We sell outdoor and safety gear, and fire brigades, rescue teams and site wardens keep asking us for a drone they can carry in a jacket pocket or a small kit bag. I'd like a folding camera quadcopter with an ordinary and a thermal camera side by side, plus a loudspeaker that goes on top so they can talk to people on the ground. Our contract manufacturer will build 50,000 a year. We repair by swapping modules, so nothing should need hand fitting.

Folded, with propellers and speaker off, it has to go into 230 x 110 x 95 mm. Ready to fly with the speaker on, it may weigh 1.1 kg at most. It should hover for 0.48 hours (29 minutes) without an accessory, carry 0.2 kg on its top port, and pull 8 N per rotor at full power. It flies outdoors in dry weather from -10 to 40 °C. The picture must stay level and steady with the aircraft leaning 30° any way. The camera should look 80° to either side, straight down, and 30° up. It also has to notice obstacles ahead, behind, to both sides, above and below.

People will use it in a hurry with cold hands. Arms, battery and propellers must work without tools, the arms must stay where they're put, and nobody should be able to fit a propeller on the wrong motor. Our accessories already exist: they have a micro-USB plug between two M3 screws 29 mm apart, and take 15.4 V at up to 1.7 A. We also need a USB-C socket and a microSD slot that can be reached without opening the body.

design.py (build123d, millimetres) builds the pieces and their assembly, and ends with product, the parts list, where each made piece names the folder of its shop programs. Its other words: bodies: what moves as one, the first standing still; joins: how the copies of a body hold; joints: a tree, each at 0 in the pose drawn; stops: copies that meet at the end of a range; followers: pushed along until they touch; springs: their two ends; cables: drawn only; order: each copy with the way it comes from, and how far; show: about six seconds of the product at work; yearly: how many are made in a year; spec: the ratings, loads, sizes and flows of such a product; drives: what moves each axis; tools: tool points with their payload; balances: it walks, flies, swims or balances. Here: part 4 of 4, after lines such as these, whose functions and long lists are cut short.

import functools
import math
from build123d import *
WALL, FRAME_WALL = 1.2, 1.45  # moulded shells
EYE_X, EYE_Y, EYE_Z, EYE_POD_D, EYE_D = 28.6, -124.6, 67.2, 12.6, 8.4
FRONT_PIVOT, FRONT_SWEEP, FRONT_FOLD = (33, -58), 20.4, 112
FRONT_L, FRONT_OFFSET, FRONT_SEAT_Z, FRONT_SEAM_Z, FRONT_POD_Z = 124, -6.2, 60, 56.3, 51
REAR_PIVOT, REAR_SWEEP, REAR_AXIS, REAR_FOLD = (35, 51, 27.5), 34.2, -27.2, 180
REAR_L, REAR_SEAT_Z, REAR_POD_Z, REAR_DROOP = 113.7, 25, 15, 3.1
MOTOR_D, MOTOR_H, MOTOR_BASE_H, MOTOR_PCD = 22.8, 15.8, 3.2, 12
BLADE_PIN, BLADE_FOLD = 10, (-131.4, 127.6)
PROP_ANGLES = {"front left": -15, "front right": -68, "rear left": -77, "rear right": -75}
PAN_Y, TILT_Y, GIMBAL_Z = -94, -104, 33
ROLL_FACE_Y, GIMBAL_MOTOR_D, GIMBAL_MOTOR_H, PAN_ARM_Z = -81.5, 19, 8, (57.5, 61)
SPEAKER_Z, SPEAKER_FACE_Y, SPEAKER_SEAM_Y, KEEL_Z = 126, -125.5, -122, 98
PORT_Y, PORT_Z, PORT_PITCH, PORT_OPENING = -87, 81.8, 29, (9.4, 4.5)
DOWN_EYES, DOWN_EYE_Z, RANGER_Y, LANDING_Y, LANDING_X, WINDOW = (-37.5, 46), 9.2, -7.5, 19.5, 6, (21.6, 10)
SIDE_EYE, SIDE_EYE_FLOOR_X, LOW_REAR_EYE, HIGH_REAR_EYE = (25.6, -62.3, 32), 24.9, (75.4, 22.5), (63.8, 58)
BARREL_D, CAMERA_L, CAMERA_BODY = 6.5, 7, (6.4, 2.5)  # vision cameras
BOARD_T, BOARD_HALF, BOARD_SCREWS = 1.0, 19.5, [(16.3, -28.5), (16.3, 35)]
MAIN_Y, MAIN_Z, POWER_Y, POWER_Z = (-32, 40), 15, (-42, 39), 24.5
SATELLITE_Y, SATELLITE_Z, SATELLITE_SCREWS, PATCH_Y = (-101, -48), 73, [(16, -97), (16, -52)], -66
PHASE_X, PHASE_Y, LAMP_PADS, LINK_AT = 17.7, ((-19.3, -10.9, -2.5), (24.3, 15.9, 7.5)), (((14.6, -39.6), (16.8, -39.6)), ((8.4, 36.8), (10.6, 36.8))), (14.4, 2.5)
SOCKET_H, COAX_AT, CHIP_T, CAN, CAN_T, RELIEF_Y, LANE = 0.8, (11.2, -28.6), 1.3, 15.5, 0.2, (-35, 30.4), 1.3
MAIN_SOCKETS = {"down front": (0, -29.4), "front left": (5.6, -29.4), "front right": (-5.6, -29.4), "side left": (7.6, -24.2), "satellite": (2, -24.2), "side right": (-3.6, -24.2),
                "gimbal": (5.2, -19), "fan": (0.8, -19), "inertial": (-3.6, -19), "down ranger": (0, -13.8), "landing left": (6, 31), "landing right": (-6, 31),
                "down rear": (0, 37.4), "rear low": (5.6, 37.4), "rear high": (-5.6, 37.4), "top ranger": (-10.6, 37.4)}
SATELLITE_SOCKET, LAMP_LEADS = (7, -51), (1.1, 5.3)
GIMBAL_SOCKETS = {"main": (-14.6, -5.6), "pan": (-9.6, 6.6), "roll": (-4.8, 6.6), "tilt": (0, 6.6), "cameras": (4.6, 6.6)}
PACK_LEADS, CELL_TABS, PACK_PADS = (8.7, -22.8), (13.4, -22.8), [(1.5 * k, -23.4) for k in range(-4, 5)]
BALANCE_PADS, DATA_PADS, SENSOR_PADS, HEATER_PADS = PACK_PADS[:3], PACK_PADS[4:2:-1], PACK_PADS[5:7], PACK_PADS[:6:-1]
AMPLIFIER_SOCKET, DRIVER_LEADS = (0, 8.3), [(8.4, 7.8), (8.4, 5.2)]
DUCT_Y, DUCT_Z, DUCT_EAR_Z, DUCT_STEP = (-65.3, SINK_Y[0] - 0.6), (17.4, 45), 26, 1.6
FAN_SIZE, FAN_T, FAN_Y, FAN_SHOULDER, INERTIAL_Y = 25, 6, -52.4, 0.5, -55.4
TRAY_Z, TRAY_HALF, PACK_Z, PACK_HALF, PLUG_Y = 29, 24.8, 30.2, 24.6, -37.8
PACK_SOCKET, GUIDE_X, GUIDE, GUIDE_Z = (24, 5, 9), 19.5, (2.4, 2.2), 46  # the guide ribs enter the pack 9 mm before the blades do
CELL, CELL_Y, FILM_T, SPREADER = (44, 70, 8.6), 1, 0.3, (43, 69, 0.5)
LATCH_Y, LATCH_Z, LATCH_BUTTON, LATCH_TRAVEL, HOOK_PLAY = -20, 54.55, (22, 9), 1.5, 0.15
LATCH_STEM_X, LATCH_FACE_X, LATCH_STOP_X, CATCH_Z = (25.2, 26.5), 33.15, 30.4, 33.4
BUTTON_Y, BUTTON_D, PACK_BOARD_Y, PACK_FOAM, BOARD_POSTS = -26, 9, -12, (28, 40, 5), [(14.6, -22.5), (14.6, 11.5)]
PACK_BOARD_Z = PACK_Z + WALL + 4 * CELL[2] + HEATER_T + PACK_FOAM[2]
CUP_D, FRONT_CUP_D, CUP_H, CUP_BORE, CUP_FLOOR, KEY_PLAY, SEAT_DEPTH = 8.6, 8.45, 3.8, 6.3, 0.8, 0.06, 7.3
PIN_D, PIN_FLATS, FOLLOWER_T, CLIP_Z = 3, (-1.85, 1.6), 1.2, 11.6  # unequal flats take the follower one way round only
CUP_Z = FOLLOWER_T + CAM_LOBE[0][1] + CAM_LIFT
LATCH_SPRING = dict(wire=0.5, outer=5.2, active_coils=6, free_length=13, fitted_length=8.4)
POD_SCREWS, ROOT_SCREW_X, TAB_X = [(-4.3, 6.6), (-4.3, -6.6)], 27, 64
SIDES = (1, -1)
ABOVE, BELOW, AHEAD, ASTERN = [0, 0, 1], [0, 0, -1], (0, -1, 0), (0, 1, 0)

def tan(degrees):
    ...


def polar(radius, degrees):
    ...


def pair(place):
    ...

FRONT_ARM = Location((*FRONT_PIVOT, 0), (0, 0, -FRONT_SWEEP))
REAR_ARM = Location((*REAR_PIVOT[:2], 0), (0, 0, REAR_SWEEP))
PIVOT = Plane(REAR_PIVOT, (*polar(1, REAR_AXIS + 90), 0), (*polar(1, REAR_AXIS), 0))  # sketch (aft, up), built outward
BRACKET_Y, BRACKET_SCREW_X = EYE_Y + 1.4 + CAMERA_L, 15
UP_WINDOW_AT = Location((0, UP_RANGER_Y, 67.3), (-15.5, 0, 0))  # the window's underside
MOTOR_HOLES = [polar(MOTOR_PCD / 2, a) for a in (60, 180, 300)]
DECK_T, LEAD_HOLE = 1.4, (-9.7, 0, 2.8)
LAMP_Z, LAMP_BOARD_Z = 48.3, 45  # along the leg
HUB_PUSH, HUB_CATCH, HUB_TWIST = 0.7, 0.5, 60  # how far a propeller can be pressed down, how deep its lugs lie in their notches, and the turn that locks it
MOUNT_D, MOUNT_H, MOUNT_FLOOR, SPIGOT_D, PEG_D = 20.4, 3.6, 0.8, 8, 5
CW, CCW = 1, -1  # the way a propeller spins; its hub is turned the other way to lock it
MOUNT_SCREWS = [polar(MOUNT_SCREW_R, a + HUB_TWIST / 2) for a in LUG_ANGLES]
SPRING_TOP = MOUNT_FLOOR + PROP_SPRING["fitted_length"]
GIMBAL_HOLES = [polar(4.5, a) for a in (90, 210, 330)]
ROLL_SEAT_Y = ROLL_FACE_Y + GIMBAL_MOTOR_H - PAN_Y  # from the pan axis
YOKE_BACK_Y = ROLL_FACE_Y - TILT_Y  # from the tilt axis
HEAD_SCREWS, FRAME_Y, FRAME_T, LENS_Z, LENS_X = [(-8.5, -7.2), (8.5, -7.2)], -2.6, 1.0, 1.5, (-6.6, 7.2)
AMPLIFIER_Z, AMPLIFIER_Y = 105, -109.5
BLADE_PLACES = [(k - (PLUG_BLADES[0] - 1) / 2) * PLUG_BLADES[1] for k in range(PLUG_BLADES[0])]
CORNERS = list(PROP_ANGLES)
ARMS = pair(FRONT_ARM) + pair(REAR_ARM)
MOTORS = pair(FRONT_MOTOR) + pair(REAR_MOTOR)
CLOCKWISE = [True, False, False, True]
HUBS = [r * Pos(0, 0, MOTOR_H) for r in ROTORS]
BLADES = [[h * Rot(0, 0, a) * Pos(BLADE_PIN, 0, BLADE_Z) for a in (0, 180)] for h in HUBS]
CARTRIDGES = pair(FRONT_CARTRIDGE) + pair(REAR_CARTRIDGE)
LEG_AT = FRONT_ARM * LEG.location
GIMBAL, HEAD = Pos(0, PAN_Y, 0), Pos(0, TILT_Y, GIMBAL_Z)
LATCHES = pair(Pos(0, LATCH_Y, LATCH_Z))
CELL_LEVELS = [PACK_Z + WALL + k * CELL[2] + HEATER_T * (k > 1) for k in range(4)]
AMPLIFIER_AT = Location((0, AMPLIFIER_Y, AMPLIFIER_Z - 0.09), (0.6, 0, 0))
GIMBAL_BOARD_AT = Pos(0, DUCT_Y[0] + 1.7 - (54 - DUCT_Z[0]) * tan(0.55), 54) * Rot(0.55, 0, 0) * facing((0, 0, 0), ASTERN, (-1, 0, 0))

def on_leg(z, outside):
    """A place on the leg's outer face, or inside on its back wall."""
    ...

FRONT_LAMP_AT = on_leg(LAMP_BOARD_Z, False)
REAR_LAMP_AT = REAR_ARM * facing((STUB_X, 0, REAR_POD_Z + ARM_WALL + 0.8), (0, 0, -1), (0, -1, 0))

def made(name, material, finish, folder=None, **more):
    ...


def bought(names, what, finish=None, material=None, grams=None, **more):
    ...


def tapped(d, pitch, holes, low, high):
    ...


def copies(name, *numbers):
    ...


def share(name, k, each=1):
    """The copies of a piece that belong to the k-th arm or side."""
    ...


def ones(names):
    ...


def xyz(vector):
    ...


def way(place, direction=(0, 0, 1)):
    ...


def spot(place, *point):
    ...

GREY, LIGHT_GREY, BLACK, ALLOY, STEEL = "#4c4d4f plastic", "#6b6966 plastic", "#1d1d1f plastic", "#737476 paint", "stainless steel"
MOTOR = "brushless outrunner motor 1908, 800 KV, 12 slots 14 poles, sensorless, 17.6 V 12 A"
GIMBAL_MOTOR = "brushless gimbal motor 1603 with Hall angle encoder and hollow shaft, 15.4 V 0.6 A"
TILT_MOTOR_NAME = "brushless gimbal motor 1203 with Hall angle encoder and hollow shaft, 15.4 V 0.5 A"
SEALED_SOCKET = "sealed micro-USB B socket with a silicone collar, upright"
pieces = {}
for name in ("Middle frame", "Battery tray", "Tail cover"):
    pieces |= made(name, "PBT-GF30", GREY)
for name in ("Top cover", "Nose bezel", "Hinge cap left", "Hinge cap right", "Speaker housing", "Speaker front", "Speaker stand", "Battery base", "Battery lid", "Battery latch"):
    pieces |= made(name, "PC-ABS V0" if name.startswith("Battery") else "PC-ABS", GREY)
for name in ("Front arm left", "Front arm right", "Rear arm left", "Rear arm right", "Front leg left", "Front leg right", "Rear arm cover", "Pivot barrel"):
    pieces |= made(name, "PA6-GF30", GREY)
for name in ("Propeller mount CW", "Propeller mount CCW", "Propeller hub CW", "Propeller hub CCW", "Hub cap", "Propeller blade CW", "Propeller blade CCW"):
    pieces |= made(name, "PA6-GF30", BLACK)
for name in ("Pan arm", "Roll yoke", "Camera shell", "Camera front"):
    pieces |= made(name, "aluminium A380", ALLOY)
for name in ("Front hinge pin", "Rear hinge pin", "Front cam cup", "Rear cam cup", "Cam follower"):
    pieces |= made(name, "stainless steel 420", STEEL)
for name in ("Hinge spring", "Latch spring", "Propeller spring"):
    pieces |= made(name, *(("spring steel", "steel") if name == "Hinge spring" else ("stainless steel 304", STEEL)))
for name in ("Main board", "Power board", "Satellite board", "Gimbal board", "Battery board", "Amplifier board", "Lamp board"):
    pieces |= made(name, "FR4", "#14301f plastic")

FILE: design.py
for entry in (
    made("Belly cover", "PC-ABS", LIGHT_GREY), made("Air duct", "PC-ABS", BLACK), made("Camera bezel", "PC", BLACK),
    made("Port cover left", "TPE", "#3a3b3c plastic"), made("Port cover right", "TPE", "#3a3b3c plastic"),
    made("Status lens", "PC", "#46423f plastic"), made("Top window", "PC", "#1a1416 plastic"),
    made("Ranger window", "PC", "#3a1020 plastic", "belly_window"), made("Landing lamp window", "PC", "clear", "belly_window"),
    made("Front lamp lens", "PC", "#d8201c plastic", "lamp_lens"), made("Rear lamp lens", "PC", "#55565a plastic", "lamp_lens"),
    made("Power button", "silicone", "#5d5e60 plastic"), made("Damper", "silicone", "#2a2a2c plastic"),
    made("Heat sink", "aluminium A380", "aluminium"), made("Vision bracket", "aluminium A380", "aluminium"),
    made("Damper plate", "aluminium 5052-H32", "aluminium"), made("Camera frame", "aluminium 5052-H32", "aluminium"), made("Heat spreader", "aluminium 5052-H32", "anodised aluminium"), made("Gimbal cap", "aluminium 5052-H32", ALLOY),
    made("Hinge strut", "aluminium 5052-H32", "aluminium"), made("Pivot end plate", "stainless steel 304", STEEL), made("Tilt pin", "stainless steel 303", STEEL),
    bought("Belly screw, Tail screw, Duct screw, Bracket screw, Satellite board screw, Arm screw, Flange screw, End plate screw, Stand screw", "TAPPING 1.7x5", "blackened steel"),
    bought("Tray screw, Cap screw, Cross screw, Lug screw", "TAPPING 1.7x8", "blackened steel"), bought("Camera screw", "ISO7045 M1.6x6", "blackened steel"), bought("Nose screw, Keel screw", "TAPPING 1.7x4.5", "blackened steel"),
    bought("Main board screw, Power board screw, Motor screw", "ISO7045 M2x4"),
    bought("Mount screw, Pan stator screw, Pan rotor screw, Roll stator screw, Roll rotor screw", "ISO7045 M1.6x3", "blackened steel"),
    bought("Port insert", "INSERT M3x4"), bought("Hinge clip", "DIN6799 2.3"), bought("Blade rivet", "RIVET 2x5"), bought("Idler outer ring, Idler inner ring", "ball bearing MR74ZZ, 4 x 7 x 2.5, radial clearance MC5", STEEL, "bearing steel"),
    bought("Tilt stop pin", "slotted spring pin ISO 8752 1.5 x 8", "steel", "spring steel"), bought("Cable bush", "flanged nylon cable bush 3.6 x 2.6", "white plastic", "PA6"),
    bought("Lead relief", "neutral silicone staking compound", "white plastic", "silicone"),
    bought("Hinge shim", "PTFE shim washer 8.8 x 12 x 0.3", "white plastic", "PTFE"),
    bought("Thumb screw", "knurled thumb screw M3 x 7, head 8.4", "#55565a paint", "steel", 2, threads=[{"male": True, "d": 3, "pitch": 0.5, "from": [0, 0, 0], "to": [0, 0, -7]}]),
    bought("Motor base", MOTOR, "aluminium", "aluminium 7075", 3.6, threads=tapped(2, 0.4, MOTOR_HOLES, 0, MOTOR_BASE_H)),
    bought("Motor windings", MOTOR, "copper", "copper on silicon steel", 12), bought("Motor bearing", MOTOR, STEEL, "bearing steel", 0.4),
    bought("Motor bell", MOTOR, "aluminium", "aluminium and steel", 8, threads=tapped(1.6, 0.35, MOUNT_SCREWS, MOTOR_H, MOTOR_H - 2.2)), bought("Motor magnets", MOTOR, "nickel", "neodymium", 4),
    bought("Pan stator, Roll stator", GIMBAL_MOTOR, ALLOY, "aluminium", 2.2, threads=tapped(1.6, 0.35, GIMBAL_HOLES, 0, 2.2)),
    bought("Pan windings, Roll windings", GIMBAL_MOTOR, "copper", "copper on silicon steel", 2.8),
    bought("Pan rotor, Roll rotor", GIMBAL_MOTOR, ALLOY, "steel and neodymium", 4, threads=tapped(1.6, 0.35, GIMBAL_HOLES, GIMBAL_MOTOR_H, GIMBAL_MOTOR_H - 2)),
    bought("Tilt stator", TILT_MOTOR_NAME, ALLOY, "aluminium", 0.9), bought("Tilt windings", TILT_MOTOR_NAME, "copper", "copper on silicon steel", 1.6), bought("Tilt rotor", TILT_MOTOR_NAME, ALLOY, "steel and neodymium", 2.2),
    bought("Vision camera", "vision camera module 640 x 480, 3.3 V 0.1 W", "#101216 plastic", "plastic and glass", 0.7),
    bought("Visible camera", "camera module 1/2.3 inch, 12 MP, with gyro, 3.3 V 0.6 W", "#101216 plastic", "plastic and glass", 4),
    bought("Thermal camera", "thermal camera core 160 x 120, 3.3 V 0.2 W", "#3c3d40 plastic", "plastic and silicon", 2),
    bought("Infrared ranger", "infrared time-of-flight ranger, 3.3 V 0.1 W", BLACK, "plastic", 0.6),
    bought("Landing lamp", "white LED module with lens and driver on an aluminium back, 5 V 1 W", "#d8b878 plastic", "plastic and aluminium", 0.4), bought("Lamp pad", "thermal pad 7 x 7 x 1.1", "#5aa0d8 plastic", "silicone"),
    bought("Inertial module", "inertial sensor module with barometer, 3.3 V 0.05 W", "aluminium", "metal and plastic", 6),
    bought("Inertial pad", "adhesive foam pad 16 x 8 x 2", BLACK, "foam"), bought("Battery pad", "adhesive foam pad 28 x 40 x 5", BLACK, "foam"), bought("Preload pad", "adhesive foam pad 16 x 10 x 2", BLACK, "foam"),
    bought("Thermal pad", "thermal pad 12 x 12 x 0.7", "#5aa0d8 plastic", "silicone"), bought("Processor shield, Radio shield", "shield can 15.5 x 15.5 x 1.5", "nickel", "tinned steel", 0.5),
    bought("Processor", "vision processor with its memory and core regulators in the package, BGA 12 x 12, 3 W", BLACK, "silicon in epoxy", 0.6), bought("Radio module", "radio transceiver 2.4 and 5.8 GHz, 12 x 12, 2 W", "nickel", "silicon in epoxy", 0.8),
    bought("Patch antenna", "ceramic GNSS patch antenna 18 x 18 x 4", "#c9a27e plastic", "ceramic", 6), bought("Leg antenna", "printed dipole antenna 2.4 and 5.8 GHz", "#14301f plastic", "FR4", 0.4),
    bought("Fan", "axial fan 25 x 25 x 6, 5 V 0.5 W", BLACK, "plastic", 4),
    bought("Battery cell", "lithium polymer pouch cell 3.85 V, 4.09 Ah, 8.6 x 44 x 70", "aluminium", "cell in aluminium foil", 65),
    bought("Heating film", "polyimide heating film 15.4 V 55 W with thermistor and thermal cut-out", "#b8741a plastic", "polyimide", 1.2),
    bought("Power switch", "tact switch 5 x 5 x 1.6", "nickel", "plastic and steel", 0.1),
    bought("Battery plug", "battery blade plug, 10 poles, 4 x 15 A each way", BLACK, "plastic and brass", 2), bought("Battery socket", "battery blade socket, 10 poles, 4 x 15 A each way", BLACK, "plastic and brass", 2.5),
    bought("Accessory socket", SEALED_SOCKET, "nickel", "steel and plastic", 0.4), bought("Socket seal", SEALED_SOCKET, "#b8482a plastic", "silicone"),
    bought("Accessory plug", "micro-USB B plug with solder tails", "nickel", "steel and plastic", 0.6),
    bought("Speaker driver", "oval loudspeaker 53 x 27, 8 ohm 10 W", BLACK, "steel and paper", 32), bought("Speaker mesh", "self-adhesive acoustic mesh 54 x 28", "#26262a plastic", "fabric"),
    bought("Driver bead", "polyurethane sealing adhesive", BLACK, "polyurethane"),
    bought("Strap", "hook-and-loop strap 12 x 250", "#101014 plastic", "fabric", 3),
):
    pieces |= entry

bodies = {"frame": ["Middle frame-1"]}
joints, stops, followers, springs, drives, joins, order = [], [], [], [], [], [], []


def put(names, direction=None, travel=12, **more):
    names = [names] if isinstance(names, str) else names
    return {"put": names, **({"from": list(direction), "travel": travel} if direction else {}), **more}


def join(kind, host, *others):
    joins.extend([other, host, kind] for other in others)


def group(name, *steps):
    order.append({"group": name, "steps": list(steps)})


for k, corner in enumerate(CORNERS):
    front, side, hand = k < 2, k % 2, "CW" if CLOCKWISE[k] else "CCW"
    end, sign = "Front" if front else "Rear", SIDES[k % 2]
    arm, cover = f"{end} arm {corner.split()[1]}-1", f"Front leg {corner.split()[1]}-1" if front else f"Rear arm cover-{side + 1}"
    lamp_lens, pin, cup = (f"{end} {name}-{side + 1}" for name in ("lamp lens", "hinge pin", "cam cup"))
    mount, hub_copy = (f"Propeller {name} {hand}-{k // 2 + 1}" for name in ("mount", "hub"))
    lamp, cam, cam_spring, cam_clip, base, bell, cap, lift = (f"{name}-{k + 1}" for name in ("Lamp board", "Cam follower", "Hinge spring", "Hinge clip", "Motor base", "Motor bell", "Hub cap", "Propeller spring"))
    stator, rotor, blades = [base, *share("Motor windings", k), *share("Motor bearing", k, 2)], [bell, *share("Motor magnets", k)], share(f"Propeller blade {hand}", k // 2, 2)
    aerial, pivot, plate = share("Leg antenna", side), f"Pivot barrel-{side + 1}", f"Pivot end plate-{side + 1}"
    inward, fold = way(CARTRIDGES[k]), FRONT_FOLD if front else REAR_FOLD
    outward = [-v for v in inward]

    bodies[f"{corner} arm"] = [arm, cover, lamp_lens, lamp, *stator, *share("Motor screw", k, 3), *share("Arm screw", k, 3)] + (aerial if front else [pin, cam, cam_spring, cam_clip, *share("Cross screw", side)])
    bodies[f"{corner} cam"] = [cup]
    bodies[f"{corner} rotor"] = [*rotor, mount, lift, *share("Mount screw", k, len(MOUNT_SCREWS))]
    bodies[f"{corner} hub"] = [hub_copy, cap, *share("Blade rivet", k, 2)]
    along_arm = math.degrees(math.atan2(*way(ARMS[k], (1, 0, 0))[1::-1]))
    parked = {f"{corner} rotor": round((along_arm - PROP_ANGLES[corner] + 90) % 180 - 90, 1)} | ({} if front else {f"{corner} blade 1": -22})
    joints.append({"name": f"{corner} fold", "type": "hinge", "on": "frame", "moves": f"{corner} arm", "at": xyz(CARTRIDGES[k].position), "axis": [sign * v for v in inward], "range": [0, fold], "after": parked, "holds_by": [cam, cup], "lifted": True})
    stops += [{"joint": f"{corner} fold", "at": at, "between": [arm, "Middle frame-1" if front else rear]} for at, rear in ((0, pivot), (fold, "Tail cover-1"))]
    cup_carrier, pin_carrier = (f"{corner} arm", "frame") if front else ("frame", f"{corner} arm")
    joints.append({"name": f"{corner} cam", "type": "slide", "on": cup_carrier, "moves": f"{corner} cam", "at": spot(CARTRIDGES[k], 0, 0, CUP_Z + CUP_H / 2), "axis": inward, "range": [-0.2, 0.7]})
    followers.append({"joint": f"{corner} cam", "between": [cup, cam], "toward": -1})
    springs.append({"copy": cam_spring, "from": [f"{corner} cam", spot(CARTRIDGES[k], 0, 0, CUP_Z + CUP_FLOOR)], "to": [pin_carrier, spot(CARTRIDGES[k], 0, 0, CLIP_Z)]})
    joints.append({"name": f"{corner} rotor", "type": "hinge", "on": f"{corner} arm", "moves": f"{corner} rotor", "at": xyz(MOTORS[k].position), "axis": ABOVE})
    drives.append({"joint": f"{corner} rotor", "by": [base, bell], "rated": 0.07, "peak": 0.14, "speed": 54000})
    joints.append({"name": f"{corner} hub", "type": "slide", "on": f"{corner} rotor", "moves": f"{corner} hub", "at": xyz(HUBS[k].position), "axis": BELOW, "range": [0, HUB_PUSH]})
    stops += [{"joint": f"{corner} hub", "at": at, "between": [hub_copy, other]} for at, other in ((0, mount), (HUB_PUSH, bell))]
    for n, (blade, place) in enumerate(zip(blades, BLADES[k]), 1):
        bodies[f"{corner} blade {n}"] = [blade]
        joints.append({"name": f"{corner} blade {n}", "type": "hinge", "on": f"{corner} hub", "moves": f"{corner} blade {n}", "at": xyz(place.position), "axis": [0, 0, 1 if CLOCKWISE[k] else -1], "range": list(BLADE_FOLD), "holds_by": "load"})
        stops += [{"joint": f"{corner} blade {n}", "at": at, "between": [blade, hub_copy]} for at in BLADE_FOLD]
    springs.append({"copy": lift, "from": [f"{corner} rotor", spot(HUBS[k], 0, 0, MOUNT_FLOOR)], "to": [f"{corner} hub", spot(HUBS[k], 0, 0, SPRING_TOP)]})
    join("press", mount, lift)
    join("glue", cover, arm, lamp_lens, lamp, *(aerial if front else ()))

    lens_way, leg_way = (way(pair(on_leg(LAMP_Z, True))[side]), way(pair(LEG_AT)[side])) if front else (BELOW, ABOVE)
    group(f"{corner} cover", put(cover), *([put(aerial, leg_way, 60)] if front else []), put(lamp, leg_way, 25), put(lamp_lens, lens_way))
    group(f"{corner} propeller", put(hub_copy), put(blades, ABOVE), put(cap, ABOVE), put(share("Blade rivet", k, 2), ABOVE))
    group(f"{corner} motor", put(stator + rotor), put(mount, ABOVE), put(share("Mount screw", k, len(MOUNT_SCREWS)), ABOVE), put(lift, ABOVE))
    pressed = dict.fromkeys(bodies[f"{corner} hub"] + blades, [0, 0, -HUB_CATCH - 0.05])
    group(f"{corner} drive", put(f"@{corner} propeller"), put(f"@{corner} motor", path=[[0, 0, 0.1], [0, 0, -16]], lead=0.1 * 360 / HUB_TWIST * (CW if CLOCKWISE[k] else CCW), at=xyz(MOTORS[k].position), aside=pressed))
    group(f"{corner} arm", put(arm), put(f"@{corner} drive", ABOVE), put(share("Motor screw", k, 3), BELOW), put(f"@{corner} cover", BELOW, 15), put(share("Arm screw", k, 3), BELOW))
    group(f"{corner} cartridge", put(pin), put(cam, inward, 20), put(cup, inward, 20), put(cam_spring, inward, 20), put(cam_clip, way(CARTRIDGES[k], (0, -1, 0)), 8))
    if not front:
        group(f"{corner} unit", put(pivot), put(f"@{corner} cartridge", inward, 30), put(plate, inward), put(share("End plate screw", side, 2), inward), put(f"@{corner} arm", outward, 15), put(share("Cross screw", side), BELOW, 15))

for k in (0, 1):
    joints[[j["name"] for j in joints].index(f"{CORNERS[k]} fold")]["after"] |= {**next(j["after"] for j in joints if j["name"] == f"{CORNERS[k + 2]} fold"), f"{CORNERS[k + 2]} fold": REAR_FOLD}

# Gimbal: pan, roll, tilt. Without power the yoke stops the pan on the duct and the roll on the pan arm, and the stop pin the tilt.
# Panned, it has room for 35 degrees of roll, the aircraft's steepest lean.
PAN_UNIT, ROLL_UNIT, TILT_UNIT = (ones(f"{axis} stator, {axis} windings, {axis} rotor") for axis in ("Pan", "Roll", "Tilt"))
bodies["pan arm"] = ones("Pan arm, Pan rotor, Roll stator, Roll windings") + share("Pan rotor screw", 0, 3) + share("Roll stator screw", 0, 3) + copies("Gimbal cap", 1, 2)
bodies["yoke"] = ones("Roll yoke, Roll rotor, Tilt stator, Tilt windings, Idler outer ring") + share("Roll rotor screw", 0, 3) + copies("Gimbal cap", 3, 4)
bodies["camera"] = ones("Camera shell, Camera front, Camera frame, Camera bezel, Visible camera, Thermal camera, Tilt rotor, Tilt pin, Tilt stop pin, Idler inner ring") + copies("Camera screw", 1, 2)
joints += [
    {"name": "pan", "type": "hinge", "on": "frame", "moves": "pan arm", "at": [0, PAN_Y, PAN_ARM_Z[1]], "axis": ABOVE, "range": [-100, 100]},
    {"name": "roll", "type": "hinge", "on": "pan arm", "moves": "yoke", "at": [0, ROLL_FACE_Y, GIMBAL_Z], "axis": list(AHEAD), "range": [-45, 45]},
    {"name": "tilt", "type": "hinge", "on": "yoke", "moves": "camera", "at": [0, TILT_Y, GIMBAL_Z], "axis": [-1, 0, 0], "range": [-135, 45]},
]
drives += [{"joint": unit[0].split()[0].lower(), "by": unit[::2], "rated": rated, "peak": 2 * rated, "speed": 120} for unit, rated in ((PAN_UNIT, 0.008), (ROLL_UNIT, 0.008), (TILT_UNIT, 0.005))]
join("glue", "Pan arm-1", *copies("Gimbal cap", 1, 2))
join("glue", "Roll yoke-1", "Tilt stator-1", *copies("Gimbal cap", 3, 4))
join("glue", "Roll yoke-1", "Idler outer ring-1")
join("press", "Tilt pin-1", "Idler inner ring-1", "Camera shell-1")
join("press", "Camera shell-1", "Tilt stop pin-1")
join("glue", "Camera shell-1", "Tilt rotor-1")
join("glue", "Camera frame-1", *ones("Visible camera, Thermal camera"))
join("glue", "Camera front-1", "Camera bezel-1")
group("sensors", put("Camera frame-1"), put(ones("Visible camera, Thermal camera"), AHEAD))
group("camera", put("Camera shell-1"), put("@sensors", AHEAD, 20), put("Camera front-1", AHEAD, 20), put(copies("Camera screw", 1, 2), ASTERN, 25), put("Camera bezel-1", AHEAD))
# The idler is pressed on its pin first. Both pins go into the camera while the tilt motor's bore is still open, and an anvil backs the shell through it
group("idler", put("Tilt pin-1"), put(ones("Idler outer ring, Idler inner ring"), [1, 0, 0]))
group("head", put("Roll yoke-1"), put(ROLL_UNIT, ASTERN), put(share("Roll rotor screw", 0, 3), AHEAD, 8), put("@camera", AHEAD, 35), put("@idler", [-1, 0, 0]), put("Tilt stop pin-1", [-1, 0, 0]),
      put(TILT_UNIT, [1, 0, 0]), put("Gimbal cap-3", [1, 0, 0]), put("Gimbal cap-4", [-1, 0, 0]))
group("gimbal", put("Pan arm-1"), put(PAN_UNIT, ABOVE), put(share("Pan rotor screw", 0, 3), BELOW, 8), put("Gimbal cap-1", BELOW, 6), put("@head", AHEAD, 20), put(share("Roll stator screw", 0, 3), ASTERN), put("Gimbal cap-2", ASTERN))

CELLS = share("Battery cell", 0, 4)
for k, (label, place) in enumerate(zip(("left latch", "right latch"), LATCHES)):
    catch, spring = f"Battery latch-{k + 1}", f"Latch spring-{k + 1}"
    seat = LATCH_STEM_X[0] - LATCH_TRAVEL
    bodies[label] = [catch]
    joints.append({"name": label, "type": "slide", "on": "frame", "moves": label, "at": spot(place, LATCH_STOP_X, 0, 0), "axis": way(place, (-1, 0, 0)), "range": [0, LATCH_TRAVEL]})
    stops += [{"joint": label, "at": at, "between": [catch, "Battery lid-1"]} for at in (0, LATCH_TRAVEL)]
    springs.append({"copy": spring, "from": ["frame", spot(place, seat, 0, 0)], "to": [label, spot(place, seat + LATCH_SPRING["fitted_length"], 0, 0)]})
    group(label, put(catch), put(spring, way(place, (-1, 0, 0))))
join("weld", "Battery base-1", "Battery lid-1")  # ultrasonic
join("glue", "Battery base-1", CELLS[0], "Battery socket-1")
stack = [*CELLS[:2], "Heat spreader-1", "Heating film-1", "Heat spreader-2", *CELLS[2:], "Battery pad-1", "Battery board-1"]
joins += [[a, b, "glue"] for a, b in zip(stack, stack[1:])]
join("glue", "Battery tray-1", "Preload pad-1")
join("solder", "Battery board-1", "Power switch-1")
join("glue", "Power switch-1", "Power button-1")
group("battery lid", put("Battery lid-1"), put("@left latch", BELOW, 25), put("@right latch", BELOW, 25))
group("battery", put("Battery base-1"), put("Battery socket-1", ABOVE, 25), *(put(name, ABOVE, 25) for name in stack), put("Power switch-1", ABOVE), put("Power button-1", ABOVE), put("@battery lid", ABOVE, 45))

# Body
EYE = copies("Vision camera", *range(1, 9))
join("glue", "Vision bracket-1", *EYE[:2])
join("glue", "Middle frame-1", *EYE[2:5])
join("glue", "Tail cover-1", EYE[5], "Top window-1")
join("glue", "Top window-1", "Infrared ranger-2")
join("glue", "Heat sink-1", *EYE[6:], *copies("Thermal pad", 1, 2))
join("solder", "Main board-1", *ones("Processor, Radio module, Processor shield, Radio shield"))
join("solder", "Power board-1", "Battery plug-1")
join("glue", "Power board-1", *share("Lead relief", 0, 4))
join("glue", "Damper plate-1", "Cable bush-1")
join("solder", "Satellite board-1", *ones("Accessory socket, Patch antenna"))
join("glue", "Air duct-1", *ones("Fan, Inertial pad, Gimbal board"))
join("glue", "Inertial pad-1", "Inertial module-1")
join("glue", "Belly cover-1", *ones("Ranger window, Landing lamp window, Status lens"))
join("glue", "Ranger window-1", "Infrared ranger-1")
join("glue", "Landing lamp window-1", *copies("Landing lamp", 1, 2))
joins += [[f"Lamp pad-{k}", f"Landing lamp-{k}", "glue"] for k in (1, 2)]
join("snap", "Belly cover-1", *ones("Port cover left, Port cover right"))
join("press", "Top cover-1", *copies("Port insert", 1, 2))  # knurled, and melted in
join("tie", "Battery lid-1", "Strap-1")  # it closes on its own hooks
group("main board", put("Main board-1"), put(ones("Processor, Radio module"), ABOVE), put(ones("Processor shield, Radio shield"), ABOVE))
group("power board", put("Power board-1"), put("Battery plug-1", ABOVE))
group("core", put("Heat sink-1"), put(EYE[6:] + copies("Thermal pad", 1, 2), BELOW), put("@main board", BELOW), put(share("Main board screw", 0, 4), BELOW), put("@power board", ABOVE), put(share("Power board screw", 0, 4), ABOVE))
group("duct", put("Air duct-1"), put("Fan-1", ASTERN, 30), put("Gimbal board-1", ABOVE, 20), put("Inertial pad-1", ABOVE, 20), put("Inertial module-1", ABOVE, 20))
group("satellite board", put("Satellite board-1"), put(ones("Accessory socket, Socket seal, Patch antenna"), ABOVE))
group("top", put("Top cover-1"), put(copies("Port insert", 1, 2), ABOVE), put("@satellite board", BELOW, 30), put(share("Satellite board screw", 0, 4), BELOW, 20))
group("stereo pair", put("Vision bracket-1"), put(EYE[:2], AHEAD))
group("nose", put("Nose bezel-1"), put("@stereo pair", ASTERN), put(copies("Bracket screw", 1, 2), ASTERN))
group("tail", put("Tail cover-1"), {"put": [EYE[5]], "path": [[0, -8, 0], [0, 0, -30]]}, put("Top window-1", ABOVE), put("Infrared ranger-2", BELOW, 40))

group("belly", put("Belly cover-1"), put(ones("Ranger window, Landing lamp window"), ABOVE), put(ones("Status lens, Port cover left, Port cover right"), BELOW), put(["Infrared ranger-1", *copies("Landing lamp", 1, 2)], ABOVE), put(copies("Lamp pad", 1, 2), ABOVE))

# Loudspeaker
join("glue", "Speaker mesh-1", *ones("Speaker front, Speaker driver"))
join("glue", "Driver bead-1", *ones("Speaker front, Speaker driver"))
join("glue", "Speaker housing-1", "Amplifier board-1")
join("glue", "Speaker stand-1", "Accessory plug-1")
group("speaker front", put("Speaker front-1"), put("Speaker mesh-1", ASTERN), put("Speaker driver-1", ASTERN), put("Driver bead-1", in_place="poured"))
group("speaker", put("Speaker housing-1"), put("Amplifier board-1", way(AMPLIFIER_AT, AHEAD), 30), put("@speaker front", AHEAD, 30), put(share("Keel screw", 0, 4), BELOW), put("Speaker stand-1", BELOW), put(copies("Stand screw", 1, 2), BELOW, 20), put("Accessory plug-1", BELOW))

group(
    "aircraft", put("Middle frame-1"), *({"put": [eye_copy], "path": [step, [0, 0, -35]]} for eye_copy, step in zip(EYE[2:5], ([-12, 0, 0], [12, 0, 0], [0, -10, 0]))),
    put("@rear left unit", ABOVE, 30), put("@rear right unit", ABOVE, 30), put(share("Lug screw", 0, 4), ABOVE, 15), put(copies("Hinge shim", 1, 2), ABOVE, 15),
    put("@front left arm", ABOVE, 15), put("@front right arm", ABOVE, 15), put("@front left cartridge", BELOW, 60), put("@front right cartridge", BELOW, 60), put(share("Flange screw", 0, 4), BELOW, 15),
    put("@core", ABOVE, 70), put(share("Lead relief", 0, 4), in_place="poured"), put("@duct", ABOVE, 55), put(copies("Duct screw", 1, 2), ABOVE, 45), put("Battery tray-1", ABOVE, 50), put(share("Tray screw", 0, 4), ABOVE, 20), put("Preload pad-1", ABOVE),
    put(share("Damper", 0, 4), ABOVE), put("Damper plate-1", ABOVE), put("Cable bush-1", ABOVE), put("@gimbal", BELOW, 60), put(share("Pan stator screw", 0, 3), ABOVE),
    put("Hinge strut-1", ABOVE), put("@top", ABOVE, 25), put(ones("Hinge cap left, Hinge cap right"), BELOW, 45), put(copies("Cap screw", 1, 2), BELOW, 15), put("@nose", AHEAD, 15), put(copies("Nose screw", 1, 2), BELOW),
    put("@tail", ABOVE, 20), put(share("Tail screw", 0, 6), ABOVE, 40), put("@belly", BELOW, 15), put(share("Belly screw", 0, 6), BELOW, 15),
)
order += [
    put("@battery"), put("@aircraft", BELOW, 60, aside={f"Battery latch-{k + 1}": [-s * LATCH_TRAVEL, 0, 0] for k, s in enumerate(SIDES)}),
    put("@speaker", ABOVE, 15), put(copies("Thumb screw", 1, 2), ABOVE, 10), {"put": ["Strap-1"], "in_place": "tied"},
]

# Rails
#   Pack, 15.4 V (17.6 V full), 8 A in a hover, 29 A lasting, 53 A for seconds: cells, battery board (60 A fuse, protection, gauge, 55 W heater held by the film's thermistor),
#     socket, plug, power board. Its bus to the flight controller is isolated.
#   Power board: four three-phase bridges of 35 A transistors, each held to 12 A by its shunt, by three PTFE leads of 0.6 mm2 to each rotor's motor;
#     10 V 20 mA for their gates; 3.3 V 0.1 A for their controllers; arm lamps, 15.4 V 10 mA behind 0.2 A fuses, by a pair each; 15.4 V, fused at 5 A, by the link flex to the main board.
#   Main board, 3.3 V 2 A: processor, flight controller, eight vision cameras, two rangers and inertial module, by a flex each; 15.4 V 2 A by a flex to the satellite board.
#   Main board, 5 V 2 A: radio (a coax to each leg, the sticks by a serial line to the flight controller), fan and landing lamps.
#   Gimbal board, 15.4 V 1.5 A by two flexes from the main board: three 3 A bridges reach the pan, roll and tilt motors by flexes through the hollow shafts, each with a slim plug of its own;
#     3.3 V 0.3 A for their Hall encoders and the two cameras, whose video runs beside them.
#   Accessory port, 15.4 V 1.7 A, fused on the satellite board, and switched on only for a known accessory: amplifier board, loudspeaker.
#   There are no brakes and no stop button: the remote's sticks stop the motors, and the pack's switch cuts the supply.
cables = []
WIRE, COAX, THIN_WIRE, FLEX, FLEX_FINISH = 1.2, 1.0, 0.6, 0.3, "#a8681c plastic"
PHASE_FINISH, PAIR_FINISH = ("black rubber", "#d8d8d0 plastic", "#c8a020 plastic"), ("#c0281e plastic", "black rubber")
PLUG_Z, UNDER_TRAY, UNDER_MAIN = MAIN_Z - SOCKET_H - 0.1, TRAY_Z - 0.7, MAIN_Z - 1.7
SHAFT_X, SHAFT_Y = 20, [-46.3 + 0.45 * k for k in range(5)]  # the flexes from the nose go down beside the air duct, one behind the other


def cable(d, finish, *legs, side=1):
    """A lead through the corners of each body in turn, each rounded to a little over three diameters."""
    corners = [(body, Vector(side * x, y, z)) for body, points in legs for x, y, z in points]
    heading = [(b - a).normalized() for (_, a), (_, b) in zip(corners, corners[1:])]
    through = [[*corners[0], heading[0]]]
    for (body, corner), before, after in zip(corners[1:], heading, heading[1:]):
        reach = 3.25 * d * tan(before.get_angle(after) / 2)
        through += [[body, corner - before * reach, before], [body, corner + after * reach, after]] if reach > 0.01 else [[body, corner, after]]
    cables.append({"d": d, "finish": finish, "through": [[body, xyz(point), xyz(direction)] for body, point, direction in through + [[*corners[-1], heading[-1]]]]})


def on(place, *points):
    return [spot(place, *point) for point in points]


def to_pad(lane, x, y, back):
    """Along a lane under the tray, across, and down through a pad of the power board."""
    return [(lane, y + 8 * back, UNDER_TRAY)] * (abs(lane - x) > 0.1) + [(x, y, UNDER_TRAY), (x, y, POWER_Z - 0.2)]


def to_socket(name, lane, y):
    """Down past the heat sink, and under the main board to its socket."""
    x, end = MAIN_SOCKETS[name]
    back = math.copysign(1, y)
    return [(lane, y, UNDER_MAIN), (lane, back * 33.5 + 4 * (back + 1), UNDER_MAIN), (x, end + 2.4 * back, UNDER_MAIN), (x, end, PLUG_Z)]


def round_duct(name, lane, y):
    """Down beside the air duct, in under its floor, and on to its socket."""
    return [(math.copysign(SHAFT_X, lane), y, UNDER_MAIN), *to_socket(name, lane, y)]


LEAD_WAYS, LEAD_STACK = [polar(0.7, a) for a in (180, 60, 300)], (0, 1.25, 2.5, 3.45, 4.1, 4.95)
# In front, folding draws 14 mm of lead round the knuckle, out of a loop (y, z) with 23 mm to give
SERVICE_LOOP = [(-47.4, 53), (-58, 53), (-58, 44), (-50, 44)]
# At the rear the leads lie half a turn round the barrel's nose, the way that the arm folds: folding pays 17 mm back into the hull, and never pulls.
# For each lead: aft and up in the arm's slot, its place along the nose, the radius of its turn, and its height and end beside the barrel
REAR_WRAP = [(5.8, 1.7, -6.4, 6.2, 5.3, -21.5), (5.8, 0.5, -5.2, 6.2, 6.5, -23), (5.8, -0.7, -4, 6.2, 7.7, -24.5), (4.6, 1.5, -4.3, 4.4, 6.1, -27.5), (4.6, 0.9, -3.6, 4.4, 6.8, -28.3)]
for k, corner in enumerate(CORNERS):
    front, side, arm = k < 2, SIDES[k % 2], f"{corner} arm"
    for n in range(6 if front else 5):  # three phases, the lamp's pair, and in front the antenna's coax
        pole = (n + front) % 2  # of the lamp's pair: 0 is plus, 1 the return
        d, finish = (WIRE, PHASE_FINISH[n]) if n < 3 else (THIN_WIRE, PAIR_FINISH[pole]) if n < 5 else (COAX, "#77797c plastic")
        drop, flank, pad = LEAD_STACK[n], SIDES[pole] * side, 2 - n if front else n
        lane = PHASE_X - LANE * pad
        if front:
            z, y, x = 66.5 - drop, FRONT_OFFSET, 18.7 + drop
            if n < 3:
                a, b = FRONT_L + LEAD_HOLE[0] + 0.15 + LEAD_WAYS[n][0], y + LEAD_WAYS[n][1]
                start = on(FRONT_ARM, (a, b, FRONT_SEAT_Z + 3), (a, b, 55.2 - 1.1 * (n > 0)), (96, b, 55.2 - 1.1 * (n > 0)))
            elif n < 5:
                start = on(FRONT_LAMP_AT, (flank * LAMP_LEADS[0], LAMP_LEADS[1], 1.1), (flank * LAMP_LEADS[0], 9.6, 1.1)) + on(FRONT_ARM, (FRONT_L - 6, y + 1.4 + n / 4, 53 + 0.7 * (n - 3)), (96, y + 2, 54 + 0.7 * (n - 3)))
            else:
                start = on(LEG_AT, (-1.8, -2, 34), (-1.4, -4.2, 40), (-1.4, -4.2, 55.8)) + on(FRONT_ARM, (FRONT_L - 6, y - 2.3, 54.2), (96, y - 2, 54.6))
            inside = start + on(FRONT_ARM, (TAB_X - 8, y, z - 4), (36, y - 1.8, z), (22, y - 1.8, z), (7, y + 0.2, z))
            body = on(FRONT_ARM, (-1.6, -10, z)) + [(x, -67, z), (x, SERVICE_LOOP[0][0], z), *((x, *point) for point in SERVICE_LOOP[:-1])]
            fall_y, fall_z = SERVICE_LOOP[-1]
            if n < 3:
                body += [(x, fall_y, fall_z), (lane, fall_y, UNDER_TRAY), *to_pad(lane, PHASE_X, PHASE_Y[0][pad], -1)]
            elif n < 5:
                pad_x, end = LAMP_PADS[0][pole]
                body += [(x, fall_y - 1, fall_z), (x, fall_y - 1, 39), (pad_x, fall_y - 1, 27.2), (pad_x, end, 27.2), (pad_x, end, POWER_Z)]
            else:
                body += [(x, fall_y + 1.3, fall_z), (x, fall_y + 1.3, DUCT_EAR_Z), (SHAFT_X - 1, fall_y + 1.3, UNDER_MAIN - 1.2), (COAX_AT[0], fall_y + 1.3, UNDER_MAIN - 1.2), (*COAX_AT, UNDER_MAIN - 0.2)]
        else:
            aft, rise, along, radius, over, end = REAR_WRAP[n]
            z = REAR_PIVOT[2] + REAR_WRAP[0][1] - drop
            if n < 3:
                a, b = REAR_L + LEAD_HOLE[0] + 0.15 + LEAD_WAYS[n][0], LEAD_WAYS[n][1]
                start = on(REAR_ARM, (a, b, REAR_SEAT_Z + 3), (a, b, 20.2 - 1.1 * (n > 0)), (86, b, 20.2 - 1.1 * (n > 0)))
            else:
                start = on(REAR_LAMP_AT, (flank * LAMP_LEADS[0], LAMP_LEADS[1], -0.3)) + on(REAR_ARM, (REAR_L - 10, 1.2 + n / 4, 17.2 + 0.7 * (n - 3)), (86, 2, 19 - 0.7 * (n - 3)))
            inside = start + on(REAR_ARM, (TAB_X - 8, 0, z - 3), (36, 2.48, z), *([(20, 2.48, z)] if n < 3 else [(24, 2.48, z), (18, 0.6, z)])) + on(PIVOT.location, (aft, rise, 2.8))
            turn = [(aft, rise), *(polar(radius, -22.5 - 45 * step) for step in range(n < 3, 4))]
            body = on(PIVOT.location, *((*point, along) for point in turn), (turn[-1][0], over, along), (turn[-1][0], over, end))
            if n < 3:
                body += [(body[-1][0], 44.5, UNDER_TRAY), (lane, 35.5, UNDER_TRAY), *to_pad(lane, PHASE_X, PHASE_Y[1][pad], 1)]
            else:
                pad_x, pad_y = LAMP_PADS[1][pole]
                body += [(body[-1][0], 45, 27.2), (pad_x, pad_y, 27.2), (pad_x, pad_y, POWER_Z)]
        cable(d, finish, (arm, inside), ("frame", body), side=side)


def flex(*points):
    cable(FLEX, FLEX_FINISH, ("frame", points))


for s, hand in zip(SIDES, ("left", "right")):
    flex(*((s * x, y, z) for x, y, z in [(EYE_X, BRACKET_Y - 1.2, EYE_Z + 3.2), (EYE_X, BRACKET_Y - 1.2, 71.6), (24, -106, 71.6), (21.5, -70, 69.6), (SHAFT_X, SHAFT_Y[0], 68.5)]), *round_duct(f"front {hand}", 4.8 * s, SHAFT_Y[0]))
    flex((20 * s, SIDE_EYE[1] + 3.2, SIDE_EYE[2] + 2), (20 * s, -56, 34), (21.6 * s, -52.4, 32), (21.6 * s, SHAFT_Y[4], 32), *round_duct(f"side {hand}", 9 * s, SHAFT_Y[4]))
    x, y = MAIN_SOCKETS[f"landing {hand}"]
    flex((x, LANDING_Y + 4, UNDER_MAIN), (x, y - 1.6, UNDER_MAIN), (x, y, PLUG_Z))
for name, y in zip(("down front", "down rear"), DOWN_EYES):
    back, end = math.copysign(1, y), MAIN_SOCKETS[name][1]
    flex((0, y - 3.2 * back, 15.4), (0, y - 4.7 * back, 15.4), (0, y - 4.7 * back, UNDER_MAIN), (0, end + 1.6 * back, UNDER_MAIN), (0, end, PLUG_Z))
flex((2, LOW_REAR_EYE[0] - CAMERA_L, LOW_REAR_EYE[1]), (2, 62, LOW_REAR_EYE[1]), *to_socket("rear low", 5.6, 56))
flex((-2, HIGH_REAR_EYE[0] - CAMERA_L, HIGH_REAR_EYE[1]), (-4.6, 54, HIGH_REAR_EYE[1]), *to_socket("rear high", -5.6, 53))
flex(spot(UP_WINDOW_AT, -5, 0, -2.6), (-5.6, 47.3, 45), (-6, 52, 30), *to_socket("top ranger", -7.4, 52))
flex((0, RANGER_Y - 3, UNDER_MAIN - 0.3), (0, MAIN_SOCKETS["down ranger"][1] + 1.6, UNDER_MAIN - 0.3), (*MAIN_SOCKETS["down ranger"], PLUG_Z))
flex((*SATELLITE_SOCKET, SATELLITE_Z - SOCKET_H - 0.1), (7, SHAFT_Y[1], 71.8), (SHAFT_X, SHAFT_Y[1], 54), *round_duct("satellite", 7, SHAFT_Y[1]))
flex(*((x, y, DUCT_Z[1] + 5) for x, y in [(-7, INERTIAL_Y + 4), (-7, SHAFT_Y[1]), (-SHAFT_X, SHAFT_Y[1])]), *round_duct("inertial", -7, SHAFT_Y[1]))
flex((-11.6, FAN_Y, 21), (-8, DUCT_Y[1] + FLEX, 21), *to_socket("fan", -8, DUCT_Y[1] + FLEX))
for k, lane in enumerate((7.7, 8.3)):  # the gimbal's supply and its return
    x, y = GIMBAL_SOCKETS["main"][0] + 0.6 * k, GIMBAL_SOCKETS["main"][1]
    flex(*on(GIMBAL_BOARD_AT, (x, y, BOARD_T + SOCKET_H), (x, y, 4)), (-x, SHAFT_Y[2 + k], 47), (SHAFT_X, SHAFT_Y[2 + k], 47), *round_duct("gimbal", lane, SHAFT_Y[2 + k]))
flex((*LINK_AT, POWER_Z - SOCKET_H - 0.1), (BOARD_HALF + 1.6, LINK_AT[1], POWER_Z - SOCKET_H - 0.1), (BOARD_HALF + 1.6, LINK_AT[1], PLUG_Z), (*LINK_AT, PLUG_Z))

# Gimbal: the pan motor's flex, then video, tilt flex and roll flex side by side through the hollow shafts
x, y, z = spot(GIMBAL_BOARD_AT, *GIMBAL_SOCKETS["pan"], BOARD_T + SOCKET_H + 0.1)
flex((x, y, z), (x, y, 67.6), (4, PAN_Y + 8.6, 67.8))
for name, d, x, finish in (("cameras", THIN_WIRE, -0.4, "black rubber"), ("tilt", FLEX, 0.2, FLEX_FINISH), ("roll", FLEX, 0.6, FLEX_FINISH)):
    start, y, z = spot(GIMBAL_BOARD_AT, *GIMBAL_SOCKETS[name], BOARD_T + SOCKET_H + 0.2)
    fixed = ("frame", [(start, y, z), (start, y - 0.6, 68), (start, y - 4, 71.7), (x, PAN_Y + 8, 71.7), (x, PAN_Y, 71.7), (x, PAN_Y, 68)])
    neck = on(GIMBAL, (x, 0, 63), (x, 0, 59.1), (x, 13.8, 59.1), (x, 17.5, 55.1), (x, 22.5, 45.5), (x, 22.5, GIMBAL_Z), (x, ROLL_SEAT_Y - 0.2, GIMBAL_Z))
    s = math.copysign(1, x)
    arm = on(HEAD, (x, YOKE_BACK_Y + 1, 0), (x, 18.6, 0), (12.4 * s, 18.6, 0), (19.4 * s, 11.9, 0), (23.8 * s, 7.6, 0))
    if d == THIN_WIRE:
        cable(d, finish, fixed, ("pan arm", neck), ("yoke", arm + on(HEAD, (-23.85, 0, 0))), ("camera", on(HEAD, (-16, 0, 0), (-13, 0, 0), (LENS_X[0], 1, LENS_Z), (LENS_X[0], FRAME_Y, LENS_Z))))
    elif x < 0.5:
        cable(d, finish, fixed, ("pan arm", neck), ("yoke", arm))
    else:
        cable(d, finish, fixed, ("pan arm", neck))
cable(FLEX, FLEX_FINISH, ("camera", on(HEAD, *((x, y, LENS_Z + 1) for x, y in ((LENS_X[1], FRAME_Y), (LENS_X[1], 0), (LENS_X[0] + 1.2, 0), (LENS_X[0] + 1.2, FRAME_Y))))))

# Battery: flat tabs link the cells in series; pack leads, balance leads, the heater's and its thermistor's pairs, and the gauge's bus
CELL_FRONT, TAB_Y, LINK_X = CELL_Y - CELL[1] / 2, CELL_Y - CELL[1] / 2 - 1.3, 18
middles = [z + CELL[2] / 2 for z in CELL_LEVELS]
for n, (low, high) in enumerate(zip(middles, middles[1:])):
    x, (pad_x, pad_y) = LINK_X * SIDES[n % 2], BALANCE_PADS[n]
    cable(FLEX, "nickel", ("frame", [(x, CELL_FRONT, low), (x, TAB_Y, low), (x, TAB_Y, high), (x, CELL_FRONT, high)]))
    tap, across = x + 0.5 * (n - 1), 63 + 0.7 * n
    cable(THIN_WIRE, PHASE_FINISH[n], ("frame", [(tap, TAB_Y - 0.4, high - 4), (tap, PLUG_Y, across), (pad_x, PLUG_Y, across), (pad_x, PACK_BOARD_Y + pad_y, PACK_BOARD_Z - 2), (pad_x, PACK_BOARD_Y + pad_y, PACK_BOARD_Z + 0.5)]))
SOCKET_TOP, FILM_TOP = PACK_Z + WALL + PACK_SOCKET[2], CELL_LEVELS[2] - SPREADER[2]
# Both end tabs of the stack lie on the right, so the plus strap crosses over the top cell, ahead of the foam
CROSS_Y, CROSS_Z = CELL_FRONT + 1, CELL_LEVELS[-1] + CELL[2] + 1.5
PLUS_STRAP = [(-LINK_X, CELL_FRONT, middles[-1]), (-LINK_X, TAB_Y, middles[-1]), (-LINK_X, TAB_Y, CROSS_Z), (-LINK_X, CROSS_Y, CROSS_Z), (CELL_TABS[0], CROSS_Y, CROSS_Z)]
MINUS_STRAP = [(-CELL_TABS[0], y, middles[0]) for y in (CELL_FRONT, TAB_Y)]
for s, strap, finish, *pads in zip(SIDES, (PLUS_STRAP, MINUS_STRAP), PAIR_FINISH, HEATER_PADS, SENSOR_PADS):
    cable(FLEX, "nickel", ("frame", [*strap, (s * CELL_TABS[0], PACK_BOARD_Y + CELL_TABS[1], PACK_BOARD_Z + 0.5)]))
    cable(2.4, finish, ("frame", [(s * PACK_LEADS[0], PACK_BOARD_Y + PACK_LEADS[1], PACK_BOARD_Z + 0.5), (s * PACK_LEADS[0], PLUG_Y, SOCKET_TOP)]))
    for d, (x, y) in zip((1.3, THIN_WIRE), pads):
        cable(d, finish, ("frame", [(x, PACK_BOARD_Y + y, FILM_TOP), (x, PACK_BOARD_Y + y, PACK_BOARD_Z)]))
for (x, y), blade, finish in zip(DATA_PADS, BLADE_PLACES[5:3:-1], PHASE_FINISH[1:]):
    cable(THIN_WIRE, finish, ("frame", [(x, PACK_BOARD_Y + y, PACK_BOARD_Z + 0.5), (blade, PLUG_Y, SOCKET_TOP)]))

# Loudspeaker
for x, d, finish in zip((-0.65, 0.65, 0, -1.3, 1.3), (0.9, 0.9, 0.4, 0.4, 0.4), PAIR_FINISH + PHASE_FINISH):  # supply, ID line and USB pair
    cable(d, finish, ("frame", [(x, PORT_Y - 3, 83), (x, -96.8, 83), (x, -97.2, 89), (x, -100, 94), (x, -100.2, 99), spot(AMPLIFIER_AT, x, AMPLIFIER_SOCKET[1], -SOCKET_H)]))
for (x, y), finish, z in zip(DRIVER_LEADS, PAIR_FINISH, (SPEAKER_Z - 1, SPEAKER_Z - 4)):
    cable(0.8, finish, ("frame", [*on(AMPLIFIER_AT, (x, y, 0.2), (x, y, 5)), (13.4, AMPLIFIER_Y + y, z), (13.4, SPEAKER_FACE_Y + 10.1, z)]))

SPIN = {f"{corner} rotor": -1 if cw else 1 for corner, cw in zip(CORNERS, CLOCKWISE)}


def flying(turns, **gimbal):
    return {"move": {**{name: 360 * turns * sign for name, sign in SPIN.items()}, **gimbal}, "seconds": 1, "steady": True}


PARKED = {name: angle for joint in joints for name, angle in joint.get("after", {}).items() if "fold" not in name}
LANDED = {"move": {**PARKED, **{name: 360 * 14 * sign + PARKED[name] for name, sign in SPIN.items()}, "roll": 0}, "seconds": 1}
FOLDING = [{"move": {f"{end} {side} fold": angle for side in ("left", "right")}, "seconds": 1} for end, angle in (("rear", REAR_FOLD), ("front", FRONT_FOLD))]
UNFOLDING = [{"move": dict.fromkeys(step["move"], 0), "seconds": 0.8} for step in FOLDING[::-1]]

product = {
    "name": "Folding camera quadcopter drone",
    "yearly": 50000,
    "pieces": pieces, "bodies": bodies, "joins": joins, "joints": joints, "stops": stops, "followers": followers, "springs": springs, "drives": drives, "cables": cables, "order": order,
    "tools": [{"on": "Top cover-1", "at": [0, PORT_Y, PORT_Z], "payload_kg": 0.2}],
    "balances": True,
    "show": [flying(3, tilt=-90), flying(6, pan=60, tilt=-30), flying(9, pan=-60, roll=25, tilt=20), flying(12, pan=0, roll=-25, tilt=0), LANDED, *FOLDING, *UNFOLDING],
    # Watts and hours are those of a hover without an accessory
    "spec": {"grams": 985, "volts": 15.4, "watts": 123, "run_hours": 0.48, "celsius": [-10, 40], "ambient": 40, "hot": {"Heating film-1": 45}, "use": "outdoor",
             "loads": [{"on": f"Motor base-{k + 1}", "newtons": 8, "way": ABOVE, "at": xyz(motor.position)} for k, motor in enumerate(MOTORS)]},  # full thrust
}
